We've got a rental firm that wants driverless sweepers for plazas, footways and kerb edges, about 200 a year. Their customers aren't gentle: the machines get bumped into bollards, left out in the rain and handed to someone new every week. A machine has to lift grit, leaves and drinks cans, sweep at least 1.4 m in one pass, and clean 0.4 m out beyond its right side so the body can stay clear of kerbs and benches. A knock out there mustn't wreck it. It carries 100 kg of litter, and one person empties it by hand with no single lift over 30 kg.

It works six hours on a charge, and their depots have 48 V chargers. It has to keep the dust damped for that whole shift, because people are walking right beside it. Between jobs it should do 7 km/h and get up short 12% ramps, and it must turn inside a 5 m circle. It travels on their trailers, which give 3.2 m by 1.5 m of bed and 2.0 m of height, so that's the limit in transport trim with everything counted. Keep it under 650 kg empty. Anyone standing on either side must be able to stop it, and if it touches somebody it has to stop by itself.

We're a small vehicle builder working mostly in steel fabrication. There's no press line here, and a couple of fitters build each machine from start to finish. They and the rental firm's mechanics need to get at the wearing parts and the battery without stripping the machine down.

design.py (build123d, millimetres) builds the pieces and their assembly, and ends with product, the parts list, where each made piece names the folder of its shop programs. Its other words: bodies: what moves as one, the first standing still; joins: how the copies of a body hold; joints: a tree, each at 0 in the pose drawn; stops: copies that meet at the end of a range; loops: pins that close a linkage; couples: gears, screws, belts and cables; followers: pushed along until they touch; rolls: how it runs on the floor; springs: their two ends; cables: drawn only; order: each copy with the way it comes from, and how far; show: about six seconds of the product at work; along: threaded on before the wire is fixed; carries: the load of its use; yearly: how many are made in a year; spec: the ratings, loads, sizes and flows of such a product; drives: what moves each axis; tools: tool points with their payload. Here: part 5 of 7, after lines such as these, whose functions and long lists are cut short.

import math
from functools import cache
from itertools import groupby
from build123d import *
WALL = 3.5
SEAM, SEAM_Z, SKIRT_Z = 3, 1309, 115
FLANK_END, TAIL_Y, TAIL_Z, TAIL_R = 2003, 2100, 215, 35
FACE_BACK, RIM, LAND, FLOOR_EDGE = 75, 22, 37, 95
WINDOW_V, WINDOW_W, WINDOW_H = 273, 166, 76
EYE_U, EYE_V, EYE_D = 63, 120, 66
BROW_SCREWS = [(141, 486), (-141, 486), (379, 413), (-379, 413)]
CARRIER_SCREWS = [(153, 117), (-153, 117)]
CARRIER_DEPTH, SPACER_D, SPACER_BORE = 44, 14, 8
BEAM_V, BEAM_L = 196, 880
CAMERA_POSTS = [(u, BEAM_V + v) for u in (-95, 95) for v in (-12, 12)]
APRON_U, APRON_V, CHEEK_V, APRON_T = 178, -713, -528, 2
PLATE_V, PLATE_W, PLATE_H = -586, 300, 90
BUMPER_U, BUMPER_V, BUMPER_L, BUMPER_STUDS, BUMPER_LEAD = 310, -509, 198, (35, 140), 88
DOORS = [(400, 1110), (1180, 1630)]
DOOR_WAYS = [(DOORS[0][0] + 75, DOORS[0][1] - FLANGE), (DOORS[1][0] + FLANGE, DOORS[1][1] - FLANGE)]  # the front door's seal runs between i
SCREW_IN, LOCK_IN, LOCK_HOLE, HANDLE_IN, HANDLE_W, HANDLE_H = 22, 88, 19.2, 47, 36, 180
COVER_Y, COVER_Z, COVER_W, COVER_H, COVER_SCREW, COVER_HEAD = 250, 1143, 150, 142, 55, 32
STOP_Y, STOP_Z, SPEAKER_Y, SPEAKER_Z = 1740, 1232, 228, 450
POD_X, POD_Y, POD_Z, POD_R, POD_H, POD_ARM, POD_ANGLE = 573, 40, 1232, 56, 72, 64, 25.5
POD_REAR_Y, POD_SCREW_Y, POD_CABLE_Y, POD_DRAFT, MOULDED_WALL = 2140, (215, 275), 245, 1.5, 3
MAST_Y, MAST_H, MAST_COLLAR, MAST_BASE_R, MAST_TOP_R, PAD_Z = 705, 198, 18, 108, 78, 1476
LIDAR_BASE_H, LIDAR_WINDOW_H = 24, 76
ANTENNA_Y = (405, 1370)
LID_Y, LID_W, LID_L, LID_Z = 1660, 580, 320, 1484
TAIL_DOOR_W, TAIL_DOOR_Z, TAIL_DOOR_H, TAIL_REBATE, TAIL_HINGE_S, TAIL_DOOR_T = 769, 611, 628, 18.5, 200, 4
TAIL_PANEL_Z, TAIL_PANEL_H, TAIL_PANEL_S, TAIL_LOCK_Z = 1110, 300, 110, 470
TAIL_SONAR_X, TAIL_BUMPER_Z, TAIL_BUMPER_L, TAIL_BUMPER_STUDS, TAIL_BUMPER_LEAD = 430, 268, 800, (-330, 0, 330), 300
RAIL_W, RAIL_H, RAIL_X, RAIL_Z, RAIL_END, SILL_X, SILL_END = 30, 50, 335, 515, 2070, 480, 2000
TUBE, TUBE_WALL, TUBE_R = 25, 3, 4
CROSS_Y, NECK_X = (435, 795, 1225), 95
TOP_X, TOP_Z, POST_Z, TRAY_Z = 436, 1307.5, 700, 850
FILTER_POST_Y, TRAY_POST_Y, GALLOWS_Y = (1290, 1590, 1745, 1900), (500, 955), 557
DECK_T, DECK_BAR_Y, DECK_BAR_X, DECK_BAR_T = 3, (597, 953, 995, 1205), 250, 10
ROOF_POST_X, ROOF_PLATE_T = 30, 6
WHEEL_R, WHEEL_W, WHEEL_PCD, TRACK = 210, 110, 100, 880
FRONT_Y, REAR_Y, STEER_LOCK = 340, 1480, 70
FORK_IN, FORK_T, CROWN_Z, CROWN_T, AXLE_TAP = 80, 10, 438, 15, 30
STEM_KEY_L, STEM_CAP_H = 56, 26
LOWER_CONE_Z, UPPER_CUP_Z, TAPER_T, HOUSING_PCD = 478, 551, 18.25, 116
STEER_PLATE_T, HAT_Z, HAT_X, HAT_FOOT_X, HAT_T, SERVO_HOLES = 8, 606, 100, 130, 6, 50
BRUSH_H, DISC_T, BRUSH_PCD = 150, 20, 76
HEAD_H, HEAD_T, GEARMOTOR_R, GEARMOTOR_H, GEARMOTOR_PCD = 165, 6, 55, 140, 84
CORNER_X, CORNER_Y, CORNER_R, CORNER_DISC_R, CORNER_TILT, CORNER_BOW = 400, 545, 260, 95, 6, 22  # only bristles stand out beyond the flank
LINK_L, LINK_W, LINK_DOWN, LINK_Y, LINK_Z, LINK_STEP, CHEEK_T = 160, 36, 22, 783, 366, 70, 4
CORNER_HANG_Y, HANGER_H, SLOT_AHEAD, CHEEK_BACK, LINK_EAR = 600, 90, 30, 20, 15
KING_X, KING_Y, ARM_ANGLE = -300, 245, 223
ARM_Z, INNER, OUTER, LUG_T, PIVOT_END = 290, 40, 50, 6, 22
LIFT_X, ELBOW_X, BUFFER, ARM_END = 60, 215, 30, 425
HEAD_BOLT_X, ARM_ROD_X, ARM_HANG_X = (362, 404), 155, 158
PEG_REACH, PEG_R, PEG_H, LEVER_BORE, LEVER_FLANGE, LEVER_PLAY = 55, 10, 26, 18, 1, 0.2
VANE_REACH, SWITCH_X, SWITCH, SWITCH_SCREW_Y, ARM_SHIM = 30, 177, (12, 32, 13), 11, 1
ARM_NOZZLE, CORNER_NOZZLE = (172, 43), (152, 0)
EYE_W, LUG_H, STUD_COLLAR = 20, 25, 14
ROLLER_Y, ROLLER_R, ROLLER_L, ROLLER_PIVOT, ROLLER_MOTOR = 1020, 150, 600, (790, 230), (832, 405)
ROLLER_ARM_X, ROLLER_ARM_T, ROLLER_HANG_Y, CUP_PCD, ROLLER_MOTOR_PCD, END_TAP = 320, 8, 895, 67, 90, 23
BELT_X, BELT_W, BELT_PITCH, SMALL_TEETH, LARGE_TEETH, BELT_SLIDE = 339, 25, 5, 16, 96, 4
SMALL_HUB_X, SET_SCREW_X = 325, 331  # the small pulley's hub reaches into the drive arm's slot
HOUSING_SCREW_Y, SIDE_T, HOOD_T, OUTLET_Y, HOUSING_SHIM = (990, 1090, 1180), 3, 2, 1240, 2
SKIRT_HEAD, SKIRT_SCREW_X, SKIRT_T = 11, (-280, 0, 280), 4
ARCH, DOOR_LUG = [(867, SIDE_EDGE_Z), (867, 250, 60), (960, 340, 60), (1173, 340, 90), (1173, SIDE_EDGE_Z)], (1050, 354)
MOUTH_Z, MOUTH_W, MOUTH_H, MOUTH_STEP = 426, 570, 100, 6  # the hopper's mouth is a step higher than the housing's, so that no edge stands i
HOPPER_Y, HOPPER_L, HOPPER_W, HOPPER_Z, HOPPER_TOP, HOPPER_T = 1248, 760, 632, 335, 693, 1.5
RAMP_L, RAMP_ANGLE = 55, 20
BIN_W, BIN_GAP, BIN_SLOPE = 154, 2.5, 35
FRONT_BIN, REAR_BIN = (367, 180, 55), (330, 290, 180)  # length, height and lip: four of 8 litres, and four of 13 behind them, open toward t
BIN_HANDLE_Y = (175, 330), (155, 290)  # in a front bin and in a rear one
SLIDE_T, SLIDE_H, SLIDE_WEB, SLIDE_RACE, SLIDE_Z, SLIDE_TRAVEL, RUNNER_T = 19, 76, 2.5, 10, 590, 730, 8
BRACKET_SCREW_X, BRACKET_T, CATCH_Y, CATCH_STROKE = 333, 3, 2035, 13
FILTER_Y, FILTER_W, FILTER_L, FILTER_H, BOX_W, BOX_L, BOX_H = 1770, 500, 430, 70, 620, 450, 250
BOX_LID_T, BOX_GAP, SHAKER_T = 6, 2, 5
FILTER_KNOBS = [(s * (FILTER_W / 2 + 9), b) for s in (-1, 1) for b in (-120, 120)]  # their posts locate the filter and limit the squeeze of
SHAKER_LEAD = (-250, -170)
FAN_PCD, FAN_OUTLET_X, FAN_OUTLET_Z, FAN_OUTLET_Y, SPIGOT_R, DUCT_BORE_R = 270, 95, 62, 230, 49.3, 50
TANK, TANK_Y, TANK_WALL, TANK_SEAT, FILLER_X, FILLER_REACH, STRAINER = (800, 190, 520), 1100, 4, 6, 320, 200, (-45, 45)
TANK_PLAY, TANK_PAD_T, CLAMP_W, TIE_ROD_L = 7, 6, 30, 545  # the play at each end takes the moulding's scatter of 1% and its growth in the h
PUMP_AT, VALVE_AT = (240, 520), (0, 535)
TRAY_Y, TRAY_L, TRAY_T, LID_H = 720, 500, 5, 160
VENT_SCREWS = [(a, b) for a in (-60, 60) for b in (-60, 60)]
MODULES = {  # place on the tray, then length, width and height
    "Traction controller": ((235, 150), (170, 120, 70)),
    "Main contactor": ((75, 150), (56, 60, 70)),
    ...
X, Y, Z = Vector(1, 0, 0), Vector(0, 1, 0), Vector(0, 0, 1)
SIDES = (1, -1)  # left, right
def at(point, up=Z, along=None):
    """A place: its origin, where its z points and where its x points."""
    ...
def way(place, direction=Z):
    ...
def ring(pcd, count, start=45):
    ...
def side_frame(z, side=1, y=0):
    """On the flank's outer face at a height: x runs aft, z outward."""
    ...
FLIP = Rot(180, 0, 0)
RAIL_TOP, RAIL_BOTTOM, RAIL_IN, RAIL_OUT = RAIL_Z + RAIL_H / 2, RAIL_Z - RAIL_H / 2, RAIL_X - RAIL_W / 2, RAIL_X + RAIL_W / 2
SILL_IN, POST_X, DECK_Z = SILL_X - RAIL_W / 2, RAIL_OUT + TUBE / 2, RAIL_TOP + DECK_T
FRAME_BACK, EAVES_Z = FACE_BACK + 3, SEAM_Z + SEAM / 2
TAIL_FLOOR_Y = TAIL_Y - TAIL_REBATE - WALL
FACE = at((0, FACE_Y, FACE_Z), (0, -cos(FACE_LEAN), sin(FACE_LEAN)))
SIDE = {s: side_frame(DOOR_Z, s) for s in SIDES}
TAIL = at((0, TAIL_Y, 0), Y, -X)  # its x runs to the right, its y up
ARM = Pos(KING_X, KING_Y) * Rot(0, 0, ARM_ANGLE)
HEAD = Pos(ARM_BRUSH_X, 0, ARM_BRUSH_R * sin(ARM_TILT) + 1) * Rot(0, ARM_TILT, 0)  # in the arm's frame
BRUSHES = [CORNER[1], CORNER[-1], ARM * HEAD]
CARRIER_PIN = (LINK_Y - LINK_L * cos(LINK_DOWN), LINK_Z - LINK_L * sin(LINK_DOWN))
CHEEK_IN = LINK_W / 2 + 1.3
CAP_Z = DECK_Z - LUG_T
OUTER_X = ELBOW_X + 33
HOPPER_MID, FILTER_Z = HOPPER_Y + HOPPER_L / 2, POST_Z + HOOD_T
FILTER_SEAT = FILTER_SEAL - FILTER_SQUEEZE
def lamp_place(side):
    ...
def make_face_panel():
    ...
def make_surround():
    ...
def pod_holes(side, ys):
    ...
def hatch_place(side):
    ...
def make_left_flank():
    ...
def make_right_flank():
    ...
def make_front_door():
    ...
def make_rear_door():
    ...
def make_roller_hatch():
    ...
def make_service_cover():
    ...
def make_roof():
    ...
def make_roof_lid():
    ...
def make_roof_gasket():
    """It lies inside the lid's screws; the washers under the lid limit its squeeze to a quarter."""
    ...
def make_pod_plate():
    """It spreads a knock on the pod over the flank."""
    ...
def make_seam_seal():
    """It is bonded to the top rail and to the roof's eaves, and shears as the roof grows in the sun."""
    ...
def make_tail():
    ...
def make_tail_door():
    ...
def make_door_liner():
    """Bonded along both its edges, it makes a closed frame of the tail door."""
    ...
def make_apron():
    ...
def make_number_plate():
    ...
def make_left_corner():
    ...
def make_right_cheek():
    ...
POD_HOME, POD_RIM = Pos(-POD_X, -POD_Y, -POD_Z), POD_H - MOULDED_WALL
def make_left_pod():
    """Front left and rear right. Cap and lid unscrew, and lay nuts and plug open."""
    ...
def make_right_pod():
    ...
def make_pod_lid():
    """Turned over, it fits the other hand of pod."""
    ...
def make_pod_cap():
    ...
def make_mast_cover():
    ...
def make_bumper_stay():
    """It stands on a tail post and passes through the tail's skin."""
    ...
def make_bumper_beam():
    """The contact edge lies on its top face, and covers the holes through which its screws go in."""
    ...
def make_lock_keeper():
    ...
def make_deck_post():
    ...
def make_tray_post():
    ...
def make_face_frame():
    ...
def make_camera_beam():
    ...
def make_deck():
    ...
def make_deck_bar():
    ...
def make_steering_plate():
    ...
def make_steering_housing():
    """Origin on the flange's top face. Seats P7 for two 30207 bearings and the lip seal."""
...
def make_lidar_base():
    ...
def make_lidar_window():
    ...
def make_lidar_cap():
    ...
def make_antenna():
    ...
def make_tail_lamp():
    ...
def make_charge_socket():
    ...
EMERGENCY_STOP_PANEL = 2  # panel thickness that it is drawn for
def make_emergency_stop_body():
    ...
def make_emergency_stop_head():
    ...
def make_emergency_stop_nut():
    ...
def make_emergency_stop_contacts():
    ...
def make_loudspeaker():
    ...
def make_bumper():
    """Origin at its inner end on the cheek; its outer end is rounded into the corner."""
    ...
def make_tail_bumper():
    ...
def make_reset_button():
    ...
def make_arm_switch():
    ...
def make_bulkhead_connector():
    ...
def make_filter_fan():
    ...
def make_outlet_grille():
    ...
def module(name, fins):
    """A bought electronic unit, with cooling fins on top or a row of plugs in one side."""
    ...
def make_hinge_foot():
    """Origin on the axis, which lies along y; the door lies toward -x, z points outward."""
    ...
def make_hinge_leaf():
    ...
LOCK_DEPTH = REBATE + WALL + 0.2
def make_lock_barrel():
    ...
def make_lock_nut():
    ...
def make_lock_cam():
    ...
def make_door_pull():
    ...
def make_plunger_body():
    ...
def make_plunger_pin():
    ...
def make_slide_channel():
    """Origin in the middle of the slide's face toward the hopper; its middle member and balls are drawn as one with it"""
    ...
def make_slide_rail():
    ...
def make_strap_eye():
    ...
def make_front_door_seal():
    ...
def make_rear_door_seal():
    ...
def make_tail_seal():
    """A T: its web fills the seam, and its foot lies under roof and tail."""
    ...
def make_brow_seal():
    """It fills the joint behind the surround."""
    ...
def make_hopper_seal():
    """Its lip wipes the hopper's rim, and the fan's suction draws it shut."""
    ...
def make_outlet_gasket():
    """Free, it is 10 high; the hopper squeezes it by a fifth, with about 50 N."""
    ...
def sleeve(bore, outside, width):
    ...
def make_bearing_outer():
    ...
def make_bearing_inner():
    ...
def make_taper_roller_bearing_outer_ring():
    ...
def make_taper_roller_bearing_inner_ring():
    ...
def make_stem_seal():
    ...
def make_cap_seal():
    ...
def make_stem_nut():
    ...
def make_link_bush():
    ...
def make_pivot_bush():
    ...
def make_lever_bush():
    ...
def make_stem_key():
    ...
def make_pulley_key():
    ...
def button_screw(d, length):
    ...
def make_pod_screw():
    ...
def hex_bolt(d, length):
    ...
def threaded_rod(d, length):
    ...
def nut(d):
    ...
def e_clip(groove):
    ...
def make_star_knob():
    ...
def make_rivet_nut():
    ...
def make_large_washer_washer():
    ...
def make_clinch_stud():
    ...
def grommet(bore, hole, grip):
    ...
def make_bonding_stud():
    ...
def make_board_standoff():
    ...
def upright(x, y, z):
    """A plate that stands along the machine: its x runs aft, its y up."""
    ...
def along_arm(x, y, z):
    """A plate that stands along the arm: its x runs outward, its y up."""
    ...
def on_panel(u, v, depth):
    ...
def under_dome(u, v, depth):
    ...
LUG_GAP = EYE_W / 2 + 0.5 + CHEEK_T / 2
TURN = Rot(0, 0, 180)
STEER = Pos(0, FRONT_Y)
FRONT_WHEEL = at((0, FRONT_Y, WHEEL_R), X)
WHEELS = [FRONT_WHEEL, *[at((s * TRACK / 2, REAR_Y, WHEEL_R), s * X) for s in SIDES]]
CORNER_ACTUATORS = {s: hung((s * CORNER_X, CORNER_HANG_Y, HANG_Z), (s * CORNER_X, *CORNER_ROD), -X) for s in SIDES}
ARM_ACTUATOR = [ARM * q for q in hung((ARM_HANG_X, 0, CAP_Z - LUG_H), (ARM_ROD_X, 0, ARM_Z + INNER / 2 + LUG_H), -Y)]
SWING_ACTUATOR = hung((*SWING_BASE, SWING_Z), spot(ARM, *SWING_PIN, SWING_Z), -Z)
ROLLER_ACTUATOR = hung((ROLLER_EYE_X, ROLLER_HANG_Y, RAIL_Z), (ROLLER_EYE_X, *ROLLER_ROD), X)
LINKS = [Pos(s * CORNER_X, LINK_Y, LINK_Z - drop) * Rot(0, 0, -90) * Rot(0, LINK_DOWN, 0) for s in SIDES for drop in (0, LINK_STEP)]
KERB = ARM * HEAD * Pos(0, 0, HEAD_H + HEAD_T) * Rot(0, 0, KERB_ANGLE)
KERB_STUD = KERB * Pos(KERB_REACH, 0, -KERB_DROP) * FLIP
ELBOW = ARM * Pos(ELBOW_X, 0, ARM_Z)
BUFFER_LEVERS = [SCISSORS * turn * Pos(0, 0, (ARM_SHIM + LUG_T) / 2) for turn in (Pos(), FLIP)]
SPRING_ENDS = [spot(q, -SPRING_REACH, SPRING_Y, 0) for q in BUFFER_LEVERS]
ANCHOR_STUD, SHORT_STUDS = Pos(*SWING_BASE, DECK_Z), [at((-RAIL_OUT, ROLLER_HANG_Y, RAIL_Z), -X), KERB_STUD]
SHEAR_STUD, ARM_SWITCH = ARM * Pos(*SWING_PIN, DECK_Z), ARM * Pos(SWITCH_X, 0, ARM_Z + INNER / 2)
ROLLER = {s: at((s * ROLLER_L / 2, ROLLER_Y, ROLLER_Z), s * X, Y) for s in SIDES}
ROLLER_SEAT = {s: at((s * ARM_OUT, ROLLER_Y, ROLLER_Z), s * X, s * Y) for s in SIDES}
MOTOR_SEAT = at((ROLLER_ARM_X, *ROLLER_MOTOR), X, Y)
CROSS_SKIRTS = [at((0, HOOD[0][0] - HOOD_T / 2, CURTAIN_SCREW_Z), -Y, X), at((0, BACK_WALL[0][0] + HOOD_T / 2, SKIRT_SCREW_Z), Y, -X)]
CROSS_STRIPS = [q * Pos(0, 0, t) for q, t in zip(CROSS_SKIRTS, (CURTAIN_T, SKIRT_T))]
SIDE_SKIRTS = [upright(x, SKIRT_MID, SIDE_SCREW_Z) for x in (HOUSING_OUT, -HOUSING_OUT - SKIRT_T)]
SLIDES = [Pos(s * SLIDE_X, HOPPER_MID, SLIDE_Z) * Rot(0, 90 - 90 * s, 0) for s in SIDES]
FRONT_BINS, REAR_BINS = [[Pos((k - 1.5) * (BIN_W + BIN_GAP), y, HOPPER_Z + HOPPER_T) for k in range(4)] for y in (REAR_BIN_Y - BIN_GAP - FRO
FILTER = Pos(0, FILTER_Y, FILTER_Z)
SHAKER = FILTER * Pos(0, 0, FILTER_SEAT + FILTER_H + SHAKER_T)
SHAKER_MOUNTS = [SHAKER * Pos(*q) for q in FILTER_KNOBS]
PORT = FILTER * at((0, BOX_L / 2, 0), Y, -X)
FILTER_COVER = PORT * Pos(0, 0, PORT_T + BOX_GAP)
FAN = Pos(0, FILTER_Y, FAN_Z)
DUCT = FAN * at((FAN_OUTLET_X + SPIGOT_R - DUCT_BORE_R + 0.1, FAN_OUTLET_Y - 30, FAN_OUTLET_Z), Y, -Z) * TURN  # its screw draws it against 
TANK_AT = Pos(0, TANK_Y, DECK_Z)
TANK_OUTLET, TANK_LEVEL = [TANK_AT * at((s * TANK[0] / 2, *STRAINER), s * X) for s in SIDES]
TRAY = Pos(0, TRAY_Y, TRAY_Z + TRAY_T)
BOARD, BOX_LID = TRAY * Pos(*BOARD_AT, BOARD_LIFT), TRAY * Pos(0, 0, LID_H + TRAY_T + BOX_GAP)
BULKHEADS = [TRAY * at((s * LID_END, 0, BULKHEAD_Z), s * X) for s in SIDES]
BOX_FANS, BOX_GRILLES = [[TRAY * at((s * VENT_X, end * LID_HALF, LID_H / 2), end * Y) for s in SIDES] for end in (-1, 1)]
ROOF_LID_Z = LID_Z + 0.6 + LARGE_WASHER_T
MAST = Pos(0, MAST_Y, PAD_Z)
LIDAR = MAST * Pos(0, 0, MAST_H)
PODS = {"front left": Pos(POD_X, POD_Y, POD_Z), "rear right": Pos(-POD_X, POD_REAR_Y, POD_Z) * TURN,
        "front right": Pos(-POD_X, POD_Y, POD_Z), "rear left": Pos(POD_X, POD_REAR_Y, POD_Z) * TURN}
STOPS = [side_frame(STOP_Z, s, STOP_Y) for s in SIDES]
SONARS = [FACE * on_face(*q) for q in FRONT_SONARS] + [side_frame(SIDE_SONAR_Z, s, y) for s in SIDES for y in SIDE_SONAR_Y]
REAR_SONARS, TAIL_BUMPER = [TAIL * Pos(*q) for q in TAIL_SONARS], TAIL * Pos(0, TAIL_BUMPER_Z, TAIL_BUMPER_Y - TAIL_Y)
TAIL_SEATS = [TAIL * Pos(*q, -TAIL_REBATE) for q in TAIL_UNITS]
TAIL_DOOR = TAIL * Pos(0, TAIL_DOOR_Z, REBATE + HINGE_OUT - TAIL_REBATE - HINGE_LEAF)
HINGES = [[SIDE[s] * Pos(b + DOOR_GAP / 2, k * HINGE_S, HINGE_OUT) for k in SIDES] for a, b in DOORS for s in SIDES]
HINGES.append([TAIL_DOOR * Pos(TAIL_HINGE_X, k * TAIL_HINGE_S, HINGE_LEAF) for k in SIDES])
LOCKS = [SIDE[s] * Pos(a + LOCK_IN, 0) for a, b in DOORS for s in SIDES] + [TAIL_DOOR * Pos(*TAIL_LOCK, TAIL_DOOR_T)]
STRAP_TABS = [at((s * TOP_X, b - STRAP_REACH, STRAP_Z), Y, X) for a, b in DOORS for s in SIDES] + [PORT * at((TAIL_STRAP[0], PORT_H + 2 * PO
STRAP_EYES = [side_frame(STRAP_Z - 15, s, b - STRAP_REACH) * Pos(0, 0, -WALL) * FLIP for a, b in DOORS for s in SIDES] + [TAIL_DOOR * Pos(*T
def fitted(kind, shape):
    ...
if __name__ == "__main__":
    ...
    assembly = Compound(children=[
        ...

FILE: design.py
        *[at((s * POST_X, TAIL_FLOOR_Y, TAIL_BUMPER_Z), Y) * make_bumper_stay() for s in SIDES],  # Bumper stay
        at((RAIL_OUT - 11, TAIL_Y + 0.7 - LOCK_DEPTH, TAIL_LOCK_Z), Y) * make_lock_keeper(),  # Lock keeper-1
        *[Pos(s * x, y, RAIL_BOTTOM) * make_deck_post() for s in SIDES for x, y in [*[(POST_X, y) for y in FILTER_POST_Y], (POST_X, GALLOWS_Y), (SILL_IN - TUBE / 2, GALLOWS_Y)]],  # Deck post
        *[Pos(s * POST_X, y, RAIL_BOTTOM) * Rot(0, 0, 90 - 90 * s) * make_tray_post() for s in SIDES for y in TRAY_POST_Y],  # Tray post
        on_panel(0, 0, FRAME_BACK) * make_face_frame(),  # Face frame-1
        on_panel(-BEAM_L / 2, BEAM_V, FRAME_BACK + RAIL_W / 2) * make_camera_beam(),  # Camera beam-1
        *[on_panel(*q, FRAME_BACK) * make_camera_post() for q in CAMERA_POSTS],  # Camera post
        *[q * make_strap_tab() for q in STRAP_TABS],  # Strap tab
        *[upright(x, CROSS_Y[2], RAIL_TOP) * make_tank_stop() for x in (TANK[0] / 2 + TANK_PLAY, -TANK[0] / 2 - TANK_PLAY - CHEEK_T)],  # Tank stop
        Location((0, 0, RAIL_TOP)) * make_deck(),  # Deck-1
        *[Pos(0, y, DECK_Z) * make_deck_bar() for y in DECK_BAR_Y],  # Deck bar
        *[Pos(s * (RAIL_OUT + SILL_IN) / 2, GALLOWS_Y, POST_Z) * make_hanger_plate() for s in SIDES],  # Hanger plate
        *[upright(s * CORNER_X + k * (CHEEK_IN + CHEEK_T / 2), LINK_Y, LINK_Z) * make_chassis_cheek() for s in SIDES for k in SIDES],  # Chassis cheek
        *[at((s * CORNER_X, LINK_Y + CHEEK_BACK, LINK_Z - LINK_STEP), -Y) * make_cheek_web() for s in SIDES],  # Cheek web
        *[upright(s * CORNER_X + k * LUG_GAP, CORNER_HANG_Y, HANG_Z) * TURN * make_hanger_lug() for s in SIDES for k in SIDES],  # Hanger lug
        *[along_arm(ARM_HANG_X, k * LUG_GAP, CAP_Z - LUG_H) * TURN * make_actuator_lug() for k in SIDES],  # Actuator lug
        *[along_arm(ARM_ROD_X, k * LUG_GAP, ARM_Z + INNER / 2 + LUG_H) * make_float_lug() for k in SIDES],  # Float lug
        *[upright(ROLLER_EYE_X + k * LUG_GAP, *ROLLER_ROD) * make_float_lug() for k in SIDES],  # Float lug
        *[q * make_short_stud() for q in SHORT_STUDS],  # Short stud
        ANCHOR_STUD * make_anchor_stud(),  # Anchor stud-1
        SHEAR_STUD * make_shear_stud(),  # Shear stud-1
        Location((0, REAR_Y, WHEEL_R)) * make_transaxle(),  # Transaxle-1
        *[q * make_half_shaft() for q in WHEELS[1:]],  # Half shaft
        *[q * make_tyre() for q in WHEELS],  # Tyre
        *[q * make_rim() for q in WHEELS],  # Rim
        STEER * Pos(0, 0, RAIL_TOP) * make_steering_plate(),  # Steering plate-1
        STEER * Pos(0, 0, RAIL_TOP) * make_steering_housing(),  # Steering housing-1
        *[STEER * q * make_taper_roller_bearing_outer_ring() for q in (Pos(0, 0, LOWER_CONE_Z + TAPER_T) * FLIP, Pos(0, 0, UPPER_CUP_Z))],  # Taper cup
        *[STEER * q * make_taper_roller_bearing_inner_ring() for q in (Pos(0, 0, LOWER_CONE_Z + TAPER_T) * FLIP, Pos(0, 0, UPPER_CUP_Z))],  # Taper cone
        STEER * Pos(0, 0, LOWER_CONE_Z - 13) * make_stem_seal(),  # Stem seal-1
        STEER * Pos(0, 0, HOUSING_TOP) * make_steering_cap(),  # Steering cap-1
        STEER * Pos(0, 0, HOUSING_TOP + STEM_CAP_H - 7) * make_cap_seal(),  # Cap seal-1
        STEER * Pos(0, 0, UPPER_CUP_Z + TAPER_T) * make_stem_nut(),  # Stem nut-1
        STEER * Pos(0, 0, STEM_FOOT) * make_steering_stem(),  # Steering stem-1
        STEER * Pos(8.5, 0, STEM_KEY_Z) * make_stem_key(),  # Stem key-1
        STEER * Pos(0, 0, CROWN_Z) * make_fork_crown(),  # Fork crown-1
        *[upright(x, FRONT_Y, WHEEL_R) * make_fork_leg() for x in (FORK_IN, -FORK_IN - FORK_T)],  # Fork leg
        STEER * Pos(0, 0, RAIL_TOP + STEER_PLATE_T) * make_servo_bridge(),  # Servo bridge-1
        STEER * Pos(0, 0, HAT_Z + HAT_T) * make_steering_servo(),  # Steering servo-1
        STEER * Pos(0, 0, HAT_Z + HAT_T) * make_steering_output(),  # Steering output-1
        FRONT_WHEEL * make_front_hub(),  # Front hub-1
        FRONT_WHEEL * make_front_axle(),  # Front axle-1
        *[FRONT_WHEEL * turn * Pos(0, 0, 50) * make_axle_sleeve() for turn in (Pos(), FLIP)],  # Axle sleeve
        *[q * make_bearing_outer() for q in (FRONT_WHEEL * Pos(0, 0, 35), FRONT_WHEEL * Pos(0, 0, -50), *ROLLER_SEAT.values())],  # Bearing outer ring
        *[q * make_bearing_inner() for q in (FRONT_WHEEL * Pos(0, 0, 35), FRONT_WHEEL * Pos(0, 0, -50), *ROLLER_SEAT.values())],  # Bearing inner ring
        *[q * make_lift_link() for q in LINKS],  # Lift link
        *[q * Pos(0, 0, HEAD_H) * make_carrier_plate() for q in BRUSHES[:2]],  # Carrier plate
        *[upright(s * CORNER_X + k * (CHEEK_IN + CHEEK_T / 2), *CARRIER_PIN) * make_carrier_cheek() for s in SIDES for k in SIDES],  # Carrier cheek
        *[q * Pos(0, 0, HEAD_H + HEAD_T) * make_brush_gearmotor() for q in BRUSHES],  # Brush gearmotor
        *[q * Pos(0, 0, HEAD_H + HEAD_T) * make_brush_shaft() for q in BRUSHES],  # Brush shaft
        *[q * Pos(0, 0, BRUSH_H) * make_brush_hub() for q in BRUSHES],  # Brush hub
        *[q * make_corner_brush() for q in BRUSHES[:2]],  # Corner brush
        BRUSHES[2] * make_arm_brush(),  # Arm brush-1
        *[q * Pos(*n, HEAD_H + HEAD_T) * make_nozzle() for q, n in zip(BRUSHES, (CORNER_NOZZLE, CORNER_NOZZLE, ARM_NOZZLE))],  # Nozzle
        *[q[0] * make_long_actuator() for q in CORNER_ACTUATORS.values()],  # Long actuator
        *[q[1] * make_long_rod() for q in CORNER_ACTUATORS.values()],  # Long rod
        SWING_ACTUATOR[0] * make_swing_actuator(),  # Swing actuator-1
        SWING_ACTUATOR[1] * make_swing_rod(),  # Swing rod-1
        *[q[0] * make_short_actuator() for q in (ARM_ACTUATOR, ROLLER_ACTUATOR)],  # Short actuator
        *[q[1] * make_short_rod() for q in (ARM_ACTUATOR, ROLLER_ACTUATOR)],  # Short rod
        Location((KING_X, KING_Y - PIVOT_END, STUB_Z)) * make_kingpin_stub(),  # Kingpin stub-1
        ARM * Pos(LIFT_X, 0, POST_FOOT) * make_swing_post(),  # Swing post-1
        ARM * Pos(0, 0, CAP_Z) * make_swing_cap(),  # Swing cap-1
        along_arm(0, 0, DECK_Z) * make_cap_rib(),  # Cap rib-1
        ARM * Pos(0, 0, CAP_Z - OUTER - LUG_T) * make_swing_lug(),  # Swing lug-1
        *[along_arm(LIFT_X, s * (OUTER + LUG_T) / 2, ARM_Z) * make_post_cheek() for s in SIDES],  # Post cheek
        ARM * Pos(LIFT_X - PIVOT_END, 0, ARM_Z) * make_inner_arm(),  # Inner arm-1
        ARM * Pos(OUTER_X, 0, ARM_Z) * make_outer_arm(),  # Outer arm-1
        *[ELBOW * Pos(x, 0, -size / 2 - PEG_H) * make_elbow_stop() for x, size in ((-PEG_REACH, INNER), (PEG_REACH, OUTER))],  # Elbow stop
        ARM_SWITCH * make_arm_switch(),  # Arm switch-1
        ARM * Pos(ELBOW_X, 0, ARM_Z + OUTER / 2) * make_elbow_plate(),  # Elbow plate-1
        ARM * Pos(ELBOW_X, 0, ARM_Z - OUTER / 2 - LUG_T) * make_spring_plate(),  # Spring plate-1
        *[q * make_buffer_lever() for q in BUFFER_LEVERS],  # Buffer lever
        at(SPRING_ENDS[0], SPRING_ENDS[1] - SPRING_ENDS[0], way(ARM, X)) * make_buffer_spring(),  # Buffer spring-1
        *[along_arm(HEAD_BOLT_X[0], s * (OUTER + CHEEK_T) / 2, ARM_Z) * make_head_cheek() for s in SIDES],  # Head cheek
        ARM * HEAD * Pos(0, 0, HEAD_H) * make_head_plate(),  # Head plate-1
        KERB * make_kerb_bracket(),  # Kerb bracket-1
        KERB_STUD * Pos(0, 0, STUD_COLLAR + 0.2) * make_kerb_roller(),  # Kerb roller-1
        upright(HOUSING_IN, 0, 0) * make_housing_side(),  # Housing side-1
        upright(-HOUSING_OUT, 0, 0) * make_arched_side(),  # Arched side-1
        upright(-HOUSING_OUT, 0, 0) * make_roller_door(),  # Roller door-1
        upright(-HOUSING_OUT - SIDE_T, *DOOR_LUG) * make_door_lug(),  # Door lug-1
        Location() * make_roller_hood(),  # Roller hood-1
        Location() * make_roller_back_wall(),  # Roller back wall-1
        at((0, OUTLET_Y, MOUTH_Z), -Y) * make_outlet_plate(),  # Outlet plate-1
        at((0, OUTLET_Y, MOUTH_Z), Y) * make_outlet_gasket(),  # Outlet gasket-1
        CROSS_SKIRTS[0] * make_inlet_curtain(),  # Inlet curtain-1
        CROSS_SKIRTS[1] * make_cross_skirt(),  # Cross skirt-1
        *[q * make_cross_strip() for q in CROSS_STRIPS],  # Cross strip
        *[q * make_side_skirt() for q in SIDE_SKIRTS],  # Side skirt
        *[q * Pos(0, 0, z) * make_side_strip() for q, z in zip(SIDE_SKIRTS, (SKIRT_T, -2))],  # Side strip
        at((0, *ROLLER_PIVOT), X, Y) * make_roller_pivot_shaft(),  # Roller pivot shaft-1
        upright(ROLLER_ARM_X, *ROLLER_PIVOT) * make_drive_arm(),  # Drive arm-1
        upright(-ARM_OUT, *ROLLER_PIVOT) * make_idler_arm(),  # Idler arm-1
        Location((-ARM_OUT, ROLLER_HANG_Y, SHELF_Z)) * make_lift_shelf(),  # Lift shelf-1
        *[q * make_bearing_cup() for q in ROLLER_SEAT.values()],  # Bearing cup
        at((0, ROLLER_Y, ROLLER_Z), X, Y) * make_roller_brush(),  # Roller brush-1
        ROLLER[1] * make_drive_hub(),  # Drive hub-1
        ROLLER[-1] * make_idler_hub(),  # Idler hub-1
        at(((PULLEY_X + PULLEY_END) / 2 - 0.3, ROLLER_Y + 6.5, ROLLER_Z), X, Y) * make_pulley_key(),  # Pulley key-1
        at((BELT_X, ROLLER_Y, ROLLER_Z), X, Y) * make_large_pulley(),  # Large pulley-1
        at((BELT_X, *ROLLER_MOTOR), X, Y) * make_small_pulley(),  # Small pulley-1
        upright(BELT_X, 0, 0) * make_roller_belt(),  # Roller belt-1
        *[upright(ARM_OUT, *q) * make_guard_post() for q in GUARD_POSTS],  # Guard post
        upright(ARM_OUT, 0, 0) * make_belt_guard(),  # Belt guard-1

        MOTOR_SEAT * make_roller_motor(),  # Roller motor-1
        MOTOR_SEAT * make_roller_motor_shaft(),  # Roller motor shaft-1
        Location((0, HOPPER_Y + HOPPER_T, HOPPER_Z)) * make_hopper_tub(),  # Hopper tub-1
        at((0, HOPPER_Y + HOPPER_T, HOPPER_Z), -Y) * make_hopper_front(),  # Hopper front-1
        at((0, HOPPER_Y + HOPPER_L, HOPPER_Z), -Y) * make_hopper_back(),  # Hopper back-1
        Location((0, HOPPER_Y + HOPPER_T, MOUTH_Z - MOUTH_H / 2), (RAMP_ANGLE, 0, 0)) * make_hopper_ramp(),  # Hopper ramp-1
        *[at((s * HOPPER_W / 2, HOPPER_MID, SLIDE_Z), s * X) * make_hopper_runner() for s in SIDES],  # Hopper runner
        *[q * make_front_bin_floor() for q in FRONT_BINS],  # Front bin floor
        *[q * make_rear_bin_floor() for q in REAR_BINS],  # Rear bin floor
        *[q * upright(x, 0, 0) * make_front_bin_wall() for q in FRONT_BINS for x in (BIN_W / 2 - HOPPER_T, -BIN_W / 2)],  # Front bin wall
        *[q * upright(x, 0, 0) * make_rear_bin_wall() for q in REAR_BINS for x in (BIN_W / 2 - HOPPER_T, -BIN_W / 2)],  # Rear bin wall
        *[q * at((HOPPER_T - BIN_W / 2, y, FRONT_BIN[1] - 20), X) * make_bin_handle() for q in FRONT_BINS for y in BIN_HANDLE_Y[0]],  # Bin handle
        *[q * at((HOPPER_T - BIN_W / 2, y, REAR_BIN[1] - 20), X) * make_bin_handle() for q in REAR_BINS for y in BIN_HANDLE_Y[1]],  # Bin handle
        Location((0, HOPPER_Y + HOPPER_L, HANDLE_Z)) * make_hopper_handle(),  # Hopper handle-1
        Location((RAIL_X, CATCH_Y, CATCH_Z)) * make_hopper_tab(),  # Hopper tab-1
        Location((RAIL_X, CATCH_Y, CATCH_Z + LUG_T)) * make_plunger_body(),  # Plunger body-1
        Location((RAIL_X, CATCH_Y, CATCH_Z + LUG_T)) * make_plunger_pin(),  # Plunger pin-1
        *[Pos(s * BRACKET_SCREW_X, HOPPER_MID, RAIL_TOP) * Rot(0, 0, 90 - 90 * s) * make_slide_bracket() for s in SIDES],  # Slide bracket
        *[q * make_slide_channel() for q in SLIDES],  # Slide channel
        *[q * make_slide_rail() for q in SLIDES],  # Slide rail
        Location((0, HOPPER_MID, POST_Z)) * make_hopper_seal(),  # Hopper seal-1
        Location((0, FILTER_Y, POST_Z)) * make_filter_deck(),  # Filter deck-1
        *[FILTER * turn * make_filter_box_half() for turn in (Pos(), Pos(0, 0, BOX_H) * Rot(0, 180, 0))],  # Filter box half
        PORT * make_filter_port(),  # Filter port-1
        FILTER_COVER * make_filter_cover(),  # Filter cover-1
        FILTER_COVER * Rot(0, 180, 0) * make_cover_gasket(),  # Cover gasket-1
        FILTER * Pos(0, 0, BOX_H) * make_filter_box_rim(),  # Filter box rim-1
        *[FILTER * Pos(*q) * make_filter_post() for q in FILTER_KNOBS],  # Filter post
        FILTER * Pos(0, 0, FILTER_SEAT) * make_panel_filter(),  # Panel filter-1
        FILTER * Pos(0, 0, FILTER_SEAT) * make_filter_seal(),  # Filter seal-1
        SHAKER * Pos(0, 0, -SHAKER_T) * make_shaker_frame(),  # Shaker frame-1
        *[q * make_shaker_mount() for q in SHAKER_MOUNTS],  # Shaker mount
        SHAKER * make_shaker_motor(),  # Shaker motor-1
        SHAKER * at((0, 0.2, 40), Y) * make_shaker_weight(),  # Shaker weight-1
        FAN * Pos(0, 0, -BOX_LID_T) * FLIP * make_lid_gasket(),  # Lid gasket-1
        FAN * Pos(0, 0, -BOX_LID_T) * make_filter_lid(),  # Filter lid-1
        FAN * Pos(*SHAKER_LEAD) * grommet(5, 8, BOX_LID_T),  # Lid grommet-1
        FAN * make_fan(),  # Fan-1
        FAN * make_impeller(),  # Impeller-1
        DUCT * make_exhaust_duct(),  # Exhaust duct-1
        DUCT * Pos(0, 0, DUCT_L) * make_duct_guard(),  # Duct guard-1
        Location((0, sum(DECK_BAR_Y[:2]) / 2, DECK_Z)) * make_battery(),  # Battery-1
        TANK_AT * make_water_tank(),  # Water tank-1
        TANK_AT * Pos(FILLER_X, 0, TANK[2]) * make_filler(),  # Filler-1
        TANK_OUTLET * make_tank_strainer(),  # Tank strainer-1
        TANK_LEVEL * make_level_switch(),  # Level switch-1
        *[TANK_AT * Pos(s * DECK_BAR_X, 0, TANK[2] - TANK_SEAT) * make_tank_pad() for s in SIDES],  # Tank pad
        *[TANK_AT * Pos(s * DECK_BAR_X, 0, TANK[2] - TANK_SEAT + TANK_PAD_T) * make_tank_clamp() for s in SIDES],  # Tank clamp
        Location((*PUMP_AT, DECK_Z)) * make_water_pump(),  # Water pump-1
        Location((*VALVE_AT, DECK_Z)) * make_water_valve(),  # Water valve-1
        TRAY * Pos(0, 0, -TRAY_T) * make_electronics_tray(),  # Electronics tray-1
        BOX_LID * make_electronics_lid(),  # Electronics lid-1
        BOX_LID * FLIP * make_box_gasket(),  # Box gasket-1
        TRAY * Pos(0, 0, LID_H) * make_box_flange(),  # Box flange-1
        *[TRAY * at((0, y, 0), -Y) * make_box_wall() for y in (LID_HALF, 2 - LID_HALF)],  # Box wall
        *[TRAY * upright(x, 0, 0) * make_loom_rail() for x in (LID_END - 2, -LID_END)],  # Loom rail
        *[q * make_bulkhead_connector() for q in BULKHEADS],  # Bulkhead connector
        *[q * make_filter_fan() for q in BOX_FANS],  # Filter fan
        *[q * make_outlet_grille() for q in BOX_GRILLES],  # Outlet grille
        TRAY * Pos(*MODULES["Traction controller"][0]) * module("Traction controller", True),  # Traction controller-1
        TRAY * Pos(*MODULES["Main contactor"][0]) * module("Main contactor", False),  # Main contactor-1
        TRAY * Pos(*MODULES["Fuse box"][0]) * module("Fuse box", False),  # Fuse box-1
        TRAY * Pos(*MODULES["Converter"][0]) * module("Converter", True),  # Converter-1
        TRAY * Pos(*MODULES["Steering driver"][0]) * module("Steering driver", True),  # Steering driver-1
        TRAY * Pos(*MODULES["Roller driver"][0]) * module("Roller driver", True),  # Roller driver-1
        TRAY * Pos(*MODULES["Brush driver"][0]) * module("Brush driver", True),  # Brush driver-1
        TRAY * Pos(*MODULES["Safety relay"][0]) * module("Safety relay", False),  # Safety relay-1
        TRAY * Pos(*MODULES["Drive contactor"][0]) * module("Drive contactor", False),  # Drive contactor-1
        TRAY * Pos(*MODULES["Charge contactor"][0]) * module("Charge contactor", False),  # Charge contactor-1
        TRAY * Pos(*MODULES["Fuse block"][0]) * module("Fuse block", False),  # Fuse block-1
        TRAY * Pos(*MODULES["Autonomy computer"][0]) * module("Autonomy computer", True),  # Autonomy computer-1
        TRAY * Pos(*MODULES["Network unit"][0]) * module("Network unit", False),  # Network unit-1
        BOARD * make_controller_board(),  # Controller board-1
        FACE * make_surround(),  # Surround-1
        FACE * make_face_panel(),  # Face panel-1
        *[under_dome(*q, FACE_BACK - WALL) * make_long_spacer() for q in BROW_SCREWS[:2]],  # Long spacer
        *[under_dome(*q, CARRIER_DEPTH) * make_carrier_spacer() for q in CARRIER_SCREWS],  # Carrier spacer
        *[under_dome(*q, FACE_BACK - WALL) * make_short_spacer() for q in BROW_SCREWS[2:]],  # Short spacer
        on_panel(0, 0, CARRIER_DEPTH + 3) * make_sensor_carrier(),  # Sensor carrier-1
        *[on_panel(s * EYE_U, EYE_V, CARRIER_DEPTH) * make_face_camera() for s in SIDES],  # Face camera
        on_panel(0, WINDOW_V, CARRIER_DEPTH) * make_depth_camera(),  # Depth camera-1
        *[lamp_place(s) * make_headlamp() for s in SIDES],  # Headlamp
        *[lamp_place(s) * make_headlamp_halo() for s in SIDES],  # Headlamp halo
        *[lamp_place(s) * make_headlamp_optic() for s in SIDES],  # Headlamp optic
        *[lamp_place(s) * Pos(0, 0, -WALL) * FLIP * make_lamp_ring() for s in SIDES],  # Lamp ring
        *[q * make_sonar() for q in SONARS[:2]],  # Front sonar
        *[q * make_sonar() for q in SONARS[2:] + REAR_SONARS],  # Side sonar
        on_panel(0, 0, FACE_BACK) * make_apron(),  # Apron-1
        on_panel(0, PLATE_V, FACE_BACK - APRON_T) * make_number_plate(),  # Number plate-1
        on_panel(0, 0, FACE_BACK) * make_left_corner(),  # Left corner-1
        on_panel(0, 0, FACE_BACK) * make_right_cheek(),  # Right cheek-1
        *[on_panel(s * BUMPER_U, BUMPER_V, FACE_BACK - APRON_T) * Rot(0, 0, 90 - 90 * s) * make_bumper() for s in SIDES],  # Bumper
        Location() * make_left_flank(),  # Left flank-1
        Location() * make_right_flank(),  # Right flank-1
        *[PODS[k] * make_left_pod() for k in ("front left", "rear right")],  # Left pod
        *[PODS[k] * make_right_pod() for k in ("front right", "rear left")],  # Right pod
        *[pod * Pos(0, 0, POD_RIM) * (Pos(0, 0, MOULDED_WALL) * Rot(0, 180, 0) if k > 1 else Pos()) * make_pod_lid() for k, pod in enumerate(PODS.values())],  # Pod lid
        *[pod * Pos(0, 0, POD_H) * make_pod_cap() for pod in PODS.values()],  # Pod cap
        *[q * Pos(0, 0, -WALL - 2) * make_pod_plate() for s in SIDES for q in pod_holes(s, [POD_CABLE_Y])],  # Pod plate
        *[q * Pos(0, 0, -WALL - 2) * FLIP * grommet(4.2, 12, MOULDED_WALL + WALL + 2) for s in SIDES for q in pod_holes(s, [POD_CABLE_Y])],  # Pod grommet
        *[PODS[k] * FLIP * make_dome_camera() for k in ("front left", "rear right")],  # Dome camera
        TAIL_SEATS[2] * make_dome_camera(),  # Dome camera-3
        *[PODS[k] * FLIP * make_beacon() for k in ("front right", "rear left")],  # Beacon
        *[side_frame(COVER_Z, s, COVER_Y) * Rot(0, 0, 90 - 90 * s) * make_service_cover() for s in SIDES],  # Service cover
        *[hatch_place(s) * Pos(0, 0, 0.6) * make_roller_hatch() for s in SIDES],  # Roller hatch
        *[q * make_emergency_stop_body() for q in STOPS],  # Stop collar
        *[q * make_emergency_stop_head() for q in STOPS],  # Stop head
        *[q * Pos(0, 0, EMERGENCY_STOP_PANEL - WALL) * make_emergency_stop_nut() for q in STOPS],  # Stop nut
        *[q * make_emergency_stop_contacts() for q in STOPS],  # Stop contacts
        side_frame(SPEAKER_Z, 1, SPEAKER_Y) * Pos(0, 0, -WALL) * FLIP * make_loudspeaker(),  # Loudspeaker-1
        *[SIDE[s] * Pos(sum(DOORS[0]) / 2, 0) * make_front_door() for s in SIDES],  # Front door
        *[SIDE[s] * Pos(sum(DOORS[1]) / 2, 0) * make_rear_door() for s in SIDES],  # Rear door
        *[SIDE[s] * Pos(sum(DOOR_WAYS[0]) / 2, 0) * make_front_door_seal() for s in SIDES],  # Front door seal
        *[SIDE[s] * Pos(sum(DOOR_WAYS[1]) / 2, 0) * make_rear_door_seal() for s in SIDES],  # Rear door seal
        *[q * make_strap_eye() for q in STRAP_EYES],  # Strap eye
        *[SIDE[s] * Pos(DOORS[0][0] + HANDLE_IN, 0) * make_door_pull() for s in SIDES],  # Door pull
        *[q * make_hinge_foot() for pair in HINGES for q in pair],  # Hinge foot
        *[q * make_hinge_leaf() for pair in HINGES for q in pair],  # Hinge leaf
        *[q * make_lock_barrel() for q in LOCKS],  # Lock barrel
        *[q * Pos(0, 0, -t) * FLIP * make_lock_nut() for q, t in zip(LOCKS, [WALL] * 4 + [TAIL_DOOR_T])],  # Lock nut
        *[q * make_lock_cam() for q in LOCKS],  # Lock cam
        TAIL * make_tail(),  # Tail-1
        TAIL_DOOR * make_tail_door(),  # Tail door-1
        TAIL_DOOR * FLIP * make_door_liner(),  # Door liner-1
        *[q * make_tail_lamp() for q in TAIL_SEATS[:2]],  # Tail lamp
        TAIL_SEATS[3] * make_charge_socket(),  # Charge socket-1
        TAIL_SEATS[4] * make_reset_button(),  # Reset button-1
        TAIL_BUMPER * Pos(-TAIL_BUMPER_L / 2, 0, -TUBE / 2) * make_bumper_beam(),  # Bumper beam-1
        TAIL_BUMPER * make_tail_bumper(),  # Tail bumper-1
        TAIL * Pos(TAIL_BUMPER_LEAD, TAIL_BUMPER_Z) * grommet(4.2, 12, WALL),  # Tail grommet-1
        Location() * make_tail_seal(),  # Tail seal-1
        Location() * make_brow_seal(),  # Brow seal-1
        *[Pos(s * (TOP_X + TUBE / 2 + 7.5), (FLANK_END + 200) / 2, SEAM_Z + 3) * make_seam_seal() for s in SIDES],  # Seam seal
        Location() * make_roof(),  # Roof-1
        Location((0, LID_Y, ROOF_LID_Z)) * make_roof_lid(),  # Roof lid-1
        Location((0, LID_Y, ROOF_LID_Z)) * FLIP * make_roof_gasket(),  # Roof gasket-1
        *[Pos(0, y, PAD_Z) * make_antenna() for y in ANTENNA_Y],  # Antenna
        MAST * make_mast_foot(),  # Mast foot-1
        MAST * Pos(0, 0, 5) * grommet(12, 22, ROOF_PLATE_T + WALL + 5),  # Mast grommet-1
        MAST * Pos(0, 0, 5) * make_mast_tube(),  # Mast tube-1
        LIDAR * Pos(0, 0, -11) * make_mast_head(),  # Mast head-1
        MAST * make_mast_cover(),  # Mast cover-1
        LIDAR * make_lidar_base(),  # Lidar base-1
        LIDAR * Pos(0, 0, LIDAR_BASE_H) * make_lidar_window(),  # Lidar window-1
        LIDAR * Pos(0, 0, LIDAR_BASE_H + LIDAR_WINDOW_H) * make_lidar_cap(),  # Lidar cap-1
        *fitted("Link pin", make_link_pin()),  # Link pin
        *fitted("Eye pin", make_eye_pin()),  # Eye pin
        *fitted("Arm pin", make_arm_pin()),  # Arm pin
        *fitted("Elbow pin", make_elbow_pin()),  # Elbow pin
        *fitted("Arm bush", make_arm_bush()),  # Arm bush
        *fitted("End washer", make_end_washer()),  # End washer
        *fitted("Link bush", make_link_bush()),  # Link bush
        *fitted("Pivot bush", make_pivot_bush()),  # Pivot bush
        *fitted("Lever bush", make_lever_bush()),  # Lever bush
        *fitted("Arm shim", sleeve(16.1, 22, ARM_SHIM)),  # Arm shim
        *fitted("Housing shim", sleeve(6.6, 22, HOUSING_SHIM)),  # Housing shim
        *fitted("Eye spacer", sleeve(10.2, 16, 9)),  # Eye spacer
        *fitted("Panel sleeve", sleeve(6.2, 8, WALL)),  # Panel sleeve
        *fitted("Clip 8", e_clip(8)),  # Clip 8
        *fitted("Clip 12", e_clip(12)),  # Clip 12
        *fitted("Screw M3x6", button_screw(3, 6)),  # Screw M3x6
        *fitted("Screw M5x8", button_screw(5, 8)),  # Screw M5x8
        *fitted("Screw M5x12", button_screw(5, 12)),  # Screw M5x12
        *fitted("Screw M6x10", button_screw(6, 10)),  # Screw M6x10
        *fitted("Screw M6x12", button_screw(6, 12)),  # Screw M6x12
        *fitted("Screw M6x16", button_screw(6, 16)),  # Screw M6x16
        *fitted("White screw M6x16", button_screw(6, 16)),  # White screw M6x16
        *fitted("Screw M6x20", button_screw(6, 20)),  # Screw M6x20
        *fitted("Screw M6x25", button_screw(6, 25)),  # Screw M6x25
        *fitted("Screw M6x50", button_screw(6, 50)),  # Screw M6x50
        *fitted("Screw M8x20", button_screw(8, 20)),  # Screw M8x20
        *fitted("Pod screw", make_pod_screw()),  # Pod screw
        *fitted("Set screw M5x8", threaded_rod(5, 8)),  # Set screw M5x8
        *fitted("Bolt M8x16", hex_bolt(8, 16)),  # Bolt M8x16
        *fitted("Bolt M8x20", hex_bolt(8, 20)),  # Bolt M8x20
        *fitted("Bolt M8x30", hex_bolt(8, 30)),  # Bolt M8x30
        *fitted("Bolt M8x70", hex_bolt(8, 70)),  # Bolt M8x70
        *fitted("Bolt M10x20", hex_bolt(10, 20)),  # Bolt M10x20
        *fitted("Bolt M12x20", hex_bolt(12, 20)),  # Bolt M12x20
        *fitted("Bolt M12x25", hex_bolt(12, 25)),  # Bolt M12x25
        *fitted("Bolt M12x30", hex_bolt(12, 30)),  # Bolt M12x30
        *fitted("Tie rod", threaded_rod(8, TIE_ROD_L)),  # Tie rod
        *fitted("Nut M6", nut(6)),  # Nut M6
        *fitted("Nut M8", nut(8)),  # Nut M8
        *fitted("Panel nut", nut(20)),  # Panel nut
        *fitted("Star knob", make_star_knob()),  # Star knob
        *fitted("Rivet nut", make_rivet_nut()),  # Rivet nut
        *fitted("Panel washer", make_large_washer_washer()),  # Panel washer
        *fitted("Clinch stud", make_clinch_stud()),  # Clinch stud
        *fitted("Bonding stud", make_bonding_stud()),  # Bonding stud
        *fitted("Board standoff", make_board_standoff()),  # Board standoff
    ])


# ---------------------------------------------------------------- Product

STEEL, BLACK, WHITE, ZINC = "mild steel S235", "#1c1d20 paint", "#f1f1f0 paint", "zinc steel"
MADE = {
    (STEEL, BLACK): """Left rail, Right rail, Sill, Cross member, Outrigger, Nose beam, Neck beam, Deck beam, Anchor beam, Axle strut, Axle plate, Pillar, Top rail, Roof bow, Roof post,
        Antenna plate, Mast plate, Tail post, Bumper stay, Bumper beam, Lock keeper, Deck post, Tray post, Face frame, Deck, Deck bar, Hanger plate, Chassis cheek, Cheek web, Hanger lug, Actuator lug, Float lug, Lift shelf,
        Steering plate, Fork leg, Servo bridge, Lift link, Carrier plate, Carrier cheek, Kingpin stub, Swing post, Swing cap, Cap rib, Swing lug, Post cheek, Inner arm, Buffer lever,
        Outer arm, Elbow stop, Elbow plate, Spring plate, Head cheek, Head plate, Kerb bracket, Housing side, Arched side, Roller door, Door lug, Guard post, Pod plate, Roller hood, Roller back wall, Outlet plate, Drive arm, Idler arm,
        Filter deck, Filter box half, Filter box rim, Filter post, Filter port, Shaker frame, Sensor carrier, Camera beam, Camera post, Strap tab, Tank stop, Slide bracket""",
    ("structural steel S355", BLACK): "Front member, Short stud, Anchor stud, Fork crown",
    ("alloy steel 42CrMo4", BLACK): "Steering stem",
    ("brass C360", "brass"): "Shear stud",
    (STEEL, ZINC): "Cross strip, Side strip, Tank clamp, End washer, Axle sleeve",
    ("steel C45", ZINC): "Steering housing, Front hub, Front axle, Brush hub, Roller pivot shaft, Bearing cup, Drive hub, Idler hub, Link pin, Eye pin, Arm pin, Elbow pin",
    ("stainless steel 304", "stainless steel"): "Hopper tub, Hopper front, Hopper back, Hopper ramp, Hopper runner, Hopper handle, Hopper tab",
    ("aluminium 5052-H32", WHITE): "Apron, Left corner, Right cheek, Roller hatch, Service cover, Roof lid",
    ("aluminium 5052-H32", "#dfe1ee paint"): "Number plate",
    ("aluminium 5052-H32", "aluminium"): "Electronics tray, Electronics lid, Box wall, Box flange, Loom rail, Filter lid, Filter cover, Front bin floor, Rear bin floor, Front bin wall, Rear bin wall",
    ("aluminium 6061-T6", "aluminium"): "Mast foot, Mast tube, Mast head, Exhaust duct, Duct guard, Steering cap, Bin handle, Long spacer, Short spacer, Carrier spacer",
    ("phosphor bronze", "bronze"): "Arm bush",
    ("ASA", WHITE): "Left flank, Right flank, Front door, Rear door, Roof, Tail, Tail door",
    ("ASA", "#dcdde2 paint"): "Surround",
    ("ASA", "#0b0d16 plastic"): "Face panel",
    ("ASA", "#f1f1f0 plastic"): "Left pod, Right pod, Pod lid, Pod cap, Mast cover, Door liner",
    ("ABS", "black plastic"): "Belt guard",
    ("acetal (POM)", "#d3201e plastic"): "Kerb roller",
    ("HDPE", "#e6e6dc plastic"): "Water tank",
    ("rubber EPDM", "black rubber"): "Inlet curtain, Cross skirt, Side skirt, Shaker mount, Tank pad, Seam seal",
    ("foam", "black rubber"): "Box gasket, Cover gasket, Lid gasket, Roof gasket",
    ("FR4", "green plastic"): "Controller board",
}


def tapped(d, pitch, starts, depth, direction=Z):
    return [{"male": False, "d": d, "pitch": pitch, "from": list(Vector(p)), "to": list(Vector(p) + direction * depth)} for p in starts]


def screwed(d, pitch, length, starts=((0, 0, 0),)):
    return [{"male": True, "d": d, "pitch": pitch, "from": list(Vector(p)), "to": list(Vector(p) - Z * length)} for p in starts]


def unit(what, *parts):
    """A bought unit's parts: name, material, finish, grams and, if it has any, threads."""
    return {name: {"bought": what, "material": material, "finish": finish, "grams": grams, **({"threads": threads[0]} if threads else {})} for name, material, finish, grams, *threads in parts}


STEM_THREAD = screwed(20, 1.5, 18)
BOUGHT = {
    **unit("transaxle with brushless motor 48 V 1.5 kW, 30:1, differential, encoder, spring-applied brake", ("Transaxle", "aluminium and steel", "dark grey paint", 30000),
           ("Half shaft", "steel", "blackened steel", 3500, tapped(12, 1.75, [(*q, 5) for q in ring(WHEEL_PCD, 4)], 16, -Z))),
    **unit("solid wheel 420 x 110 on a steel rim, 4 x M12 on 100, 450 kg", ("Tyre", "rubber", "#3b3b3e rubber", 9500), ("Rim", "steel", "black paint", 3200)),
    **unit("servo gearmotor 48 V 400 W, planetary gearbox 100:1, keyed hollow shaft 25, absolute encoder", ("Steering servo", "steel and aluminium", "dark grey paint", 7500), ("Steering output", "steel", "ground steel", 600)),
    **unit("brushless gear motor 48 V 150 W 3000 rpm, 25:1, Hall sensors, IP66, keyed shaft 20", ("Brush gearmotor", "aluminium and steel", "#d4d4d6 paint", 2900, tapped(6, 1, ring(GEARMOTOR_PCD, 4), 14)),
           ("Brush shaft", "steel", "ground steel", 260, tapped(8, 1.25, [(0, 0, HUB_LOW + 0.5 - HEAD_H - HEAD_T)], 20))),
    **unit("brushless motor 48 V 800 W 3000 rpm, Hall sensors, IP65", ("Roller motor", "aluminium and steel", "dark grey paint", 5200, tapped(6, 1, ring(ROLLER_MOTOR_PCD, 4), 14, -Z)), ("Roller motor shaft", "steel", "ground steel", 70)),
    **unit("electric linear actuator 24 V 2.5 A, 1000 N, 15 mm/s, stroke 120, self-locking, end switches and position feedback, IP66", ("Long actuator", "aluminium", "aluminium", 880), ("Long rod", "stainless steel", "chrome", 280)),
    **unit("electric linear actuator 24 V 2.5 A, 1000 N, holds 3000 N, 15 mm/s, stroke 100, self-locking, end switches and position feedback, IP66", ("Swing actuator", "aluminium", "aluminium", 850),
           ("Swing rod", "stainless steel", "chrome", 250)),
    **unit("electric linear actuator 24 V 2.5 A, 1000 N, 15 mm/s, stroke 40, self-locking, end switches and position feedback, IP66", ("Short actuator", "aluminium", "aluminium", 750), ("Short rod", "stainless steel", "chrome", 150)),
    **unit("centrifugal fan with brushless motor 48 V 500 W 4000 rpm and built-in driver, CAN", ("Fan", "aluminium", "aluminium", 5200, tapped(5, 0.8, [(FAN_OUTLET_X + SPIGOT_R, FAN_OUTLET_Y - 15, FAN_OUTLET_Z)], 4, -X)), ("Impeller", "aluminium", "aluminium", 800)),
    **unit("filter shaker motor 24 V 50 W 3000 rpm", ("Shaker motor", "steel", ZINC, 900), ("Shaker weight", "steel", "blackened steel", 120)),
    **unit("side brush 520, polypropylene bristles on a moulded disc", ("Corner brush", "polypropylene", "#17181d plastic", 1900)),
    **unit("side brush 620, polypropylene bristles on a moulded disc", ("Arm brush", "polypropylene", "#17181d plastic", 2500)),
    **unit("roller brush 300 x 600, polypropylene bristles, core with two drive lugs", ("Roller brush", "polypropylene", "#c9cf72 plastic", 4500)),
    **unit("timing pulley HTD 5M, 16 teeth, 25 mm belt, bore 12", ("Small pulley", "steel", "blackened steel", 120, tapped(5, 0.8, [(13, 0, SET_SCREW_X - BELT_X)], 7, -X))),
    **unit("timing pulley HTD 5M, 96 teeth, 25 mm belt, bore 20, keyway", ("Large pulley", "aluminium", "aluminium", 620)),
    **unit("timing belt HTD 5M, 25 wide, endless, 925 long", ("Roller belt", "rubber", "black rubber", 90)),
    **unit("taper roller bearing 30207, 35 x 72 x 18.25", ("Taper cup", "bearing steel 100Cr6", "ground steel", 106), ("Taper cone", "bearing steel 100Cr6", "ground steel", 214)),
    **unit("rotary shaft seal 45 x 72 x 8, NBR", ("Stem seal", "rubber NBR", "black rubber", 30)),
    **unit("self-locking bearing nut KM7, M35 x 1.5", ("Stem nut", "steel", "blackened steel", 55, tapped(35, 1.5, [(0, 0, 0)], 8))),
    **unit("parallel key DIN 6885 A 8 x 7 x 56", ("Stem key", "steel", "ground steel", 24)),
    **unit("parallel key DIN 6885 A 6 x 6 x 20", ("Pulley key", "steel", "ground steel", 5)),
    **unit("flanged composite bush 10 x 12 x 7, flange 18", ("Link bush", "steel with bronze and PTFE lining", "tin-plated steel", 3)),
    **unit("flanged composite bush 20 x 23 x 11.5, flange 30", ("Pivot bush", "steel with bronze and PTFE lining", "tin-plated steel", 13)),
    **unit("flanged plastic bush 16 x 18 x 6, flange 24", ("Lever bush", "self-lubricating polyamide", "dark grey plastic", 1)),
    **unit("extension spring 4.5 x 32, free length 153, 8 N/mm, initial tension 100 N, rated 800 N", ("Buffer spring", "spring steel", ZINC, 300)),
    **unit("pleated polyester panel filter 500 x 430 x 70 with foam seal", ("Panel filter", "polyester", "#8db4d8 plastic", 2200), ("Filter seal", "foam", "black rubber", 20)),
    **unit("lithium iron phosphate battery 48 V 160 Ah, 8.2 kWh, with management, thermistors, fuse and isolator switch", ("Battery", "steel case", "#33507a paint", 75000)),
    **unit("diaphragm water pump 24 V 15 W, 1 l/min, with bypass set to 1.5 bar", ("Water pump", "plastic and steel", "black plastic", 900)),
    **unit("solenoid water valve 24 V 5 W with three outlets", ("Water valve", "brass", "brass", 300)),
    **unit("misting nozzle M10 x 1, orifice 0.3, 4 l/h at 2.5 bar, with strainer and hose tail", ("Nozzle", "brass", "brass", 25, screwed(10, 1, 10))),
    **unit("spin-weld filler neck 32 with plug-in swan neck and vented cap", ("Filler", "HDPE", "blue plastic", 130)),
    **unit("spin-weld tank outlet 16 with screw-in strainer, drain cap and hose tail", ("Tank strainer", "HDPE", "black plastic", 12)),
    **unit("traction controller 48 V 100 A, CAN, brake output", ("Traction controller", "aluminium", "aluminium", 1900)),
    **unit("main contactor 48 V 150 A with precharge and mirror contact, 24 V coil", ("Main contactor", "plastic and copper", "black plastic", 450)),
    **unit("fuse box 58 V, 125 A main fuse, seven branch fuses and negative bus", ("Fuse box", "plastic and copper", "black plastic", 450)),
    **unit("DC converter 48 V to 24 V 25 A and 12 V 10 A", ("Converter", "aluminium", "aluminium", 1400)),
    **unit("servo driver 48 V 30 A peak, CAN, safe torque off", ("Steering driver", "aluminium", "dark grey paint", 600)),
    **unit("brushless motor driver 48 V 50 A peak, CAN", ("Roller driver", "aluminium", "dark grey paint", 600)),
    **unit("three-channel brushless motor driver 48 V 3 x 8 A, CAN", ("Brush driver", "aluminium", "dark grey paint", 700)),
    **unit("two-channel safety relay 24 V with reset and heartbeat input", ("Safety relay", "plastic", "yellow plastic", 250)),
    **unit("DC contactor 24 V 30 A with mirror contact, 24 V coil", ("Drive contactor", "plastic and copper", "black plastic", 200)),
    **unit("DC contactor 60 V 40 A with auxiliary contact, 24 V coil", ("Charge contactor", "plastic and copper", "black plastic", 200)),

    **unit("filter fan 24 V 5 W, 55 m3/h, with gasket and washable mat, IP54", ("Filter fan", "ABS", "grey plastic", 350, tapped(5, 0.8, VENT_SCREWS, 8))),
    **unit("outlet grille 140 with gasket and washable mat, IP54", ("Outlet grille", "ABS", "grey plastic", 120, tapped(5, 0.8, VENT_SCREWS, 8))),
    **unit("blade fuse block 32 V, two buses, six ways", ("Fuse block", "plastic and copper", "black plastic", 120)),
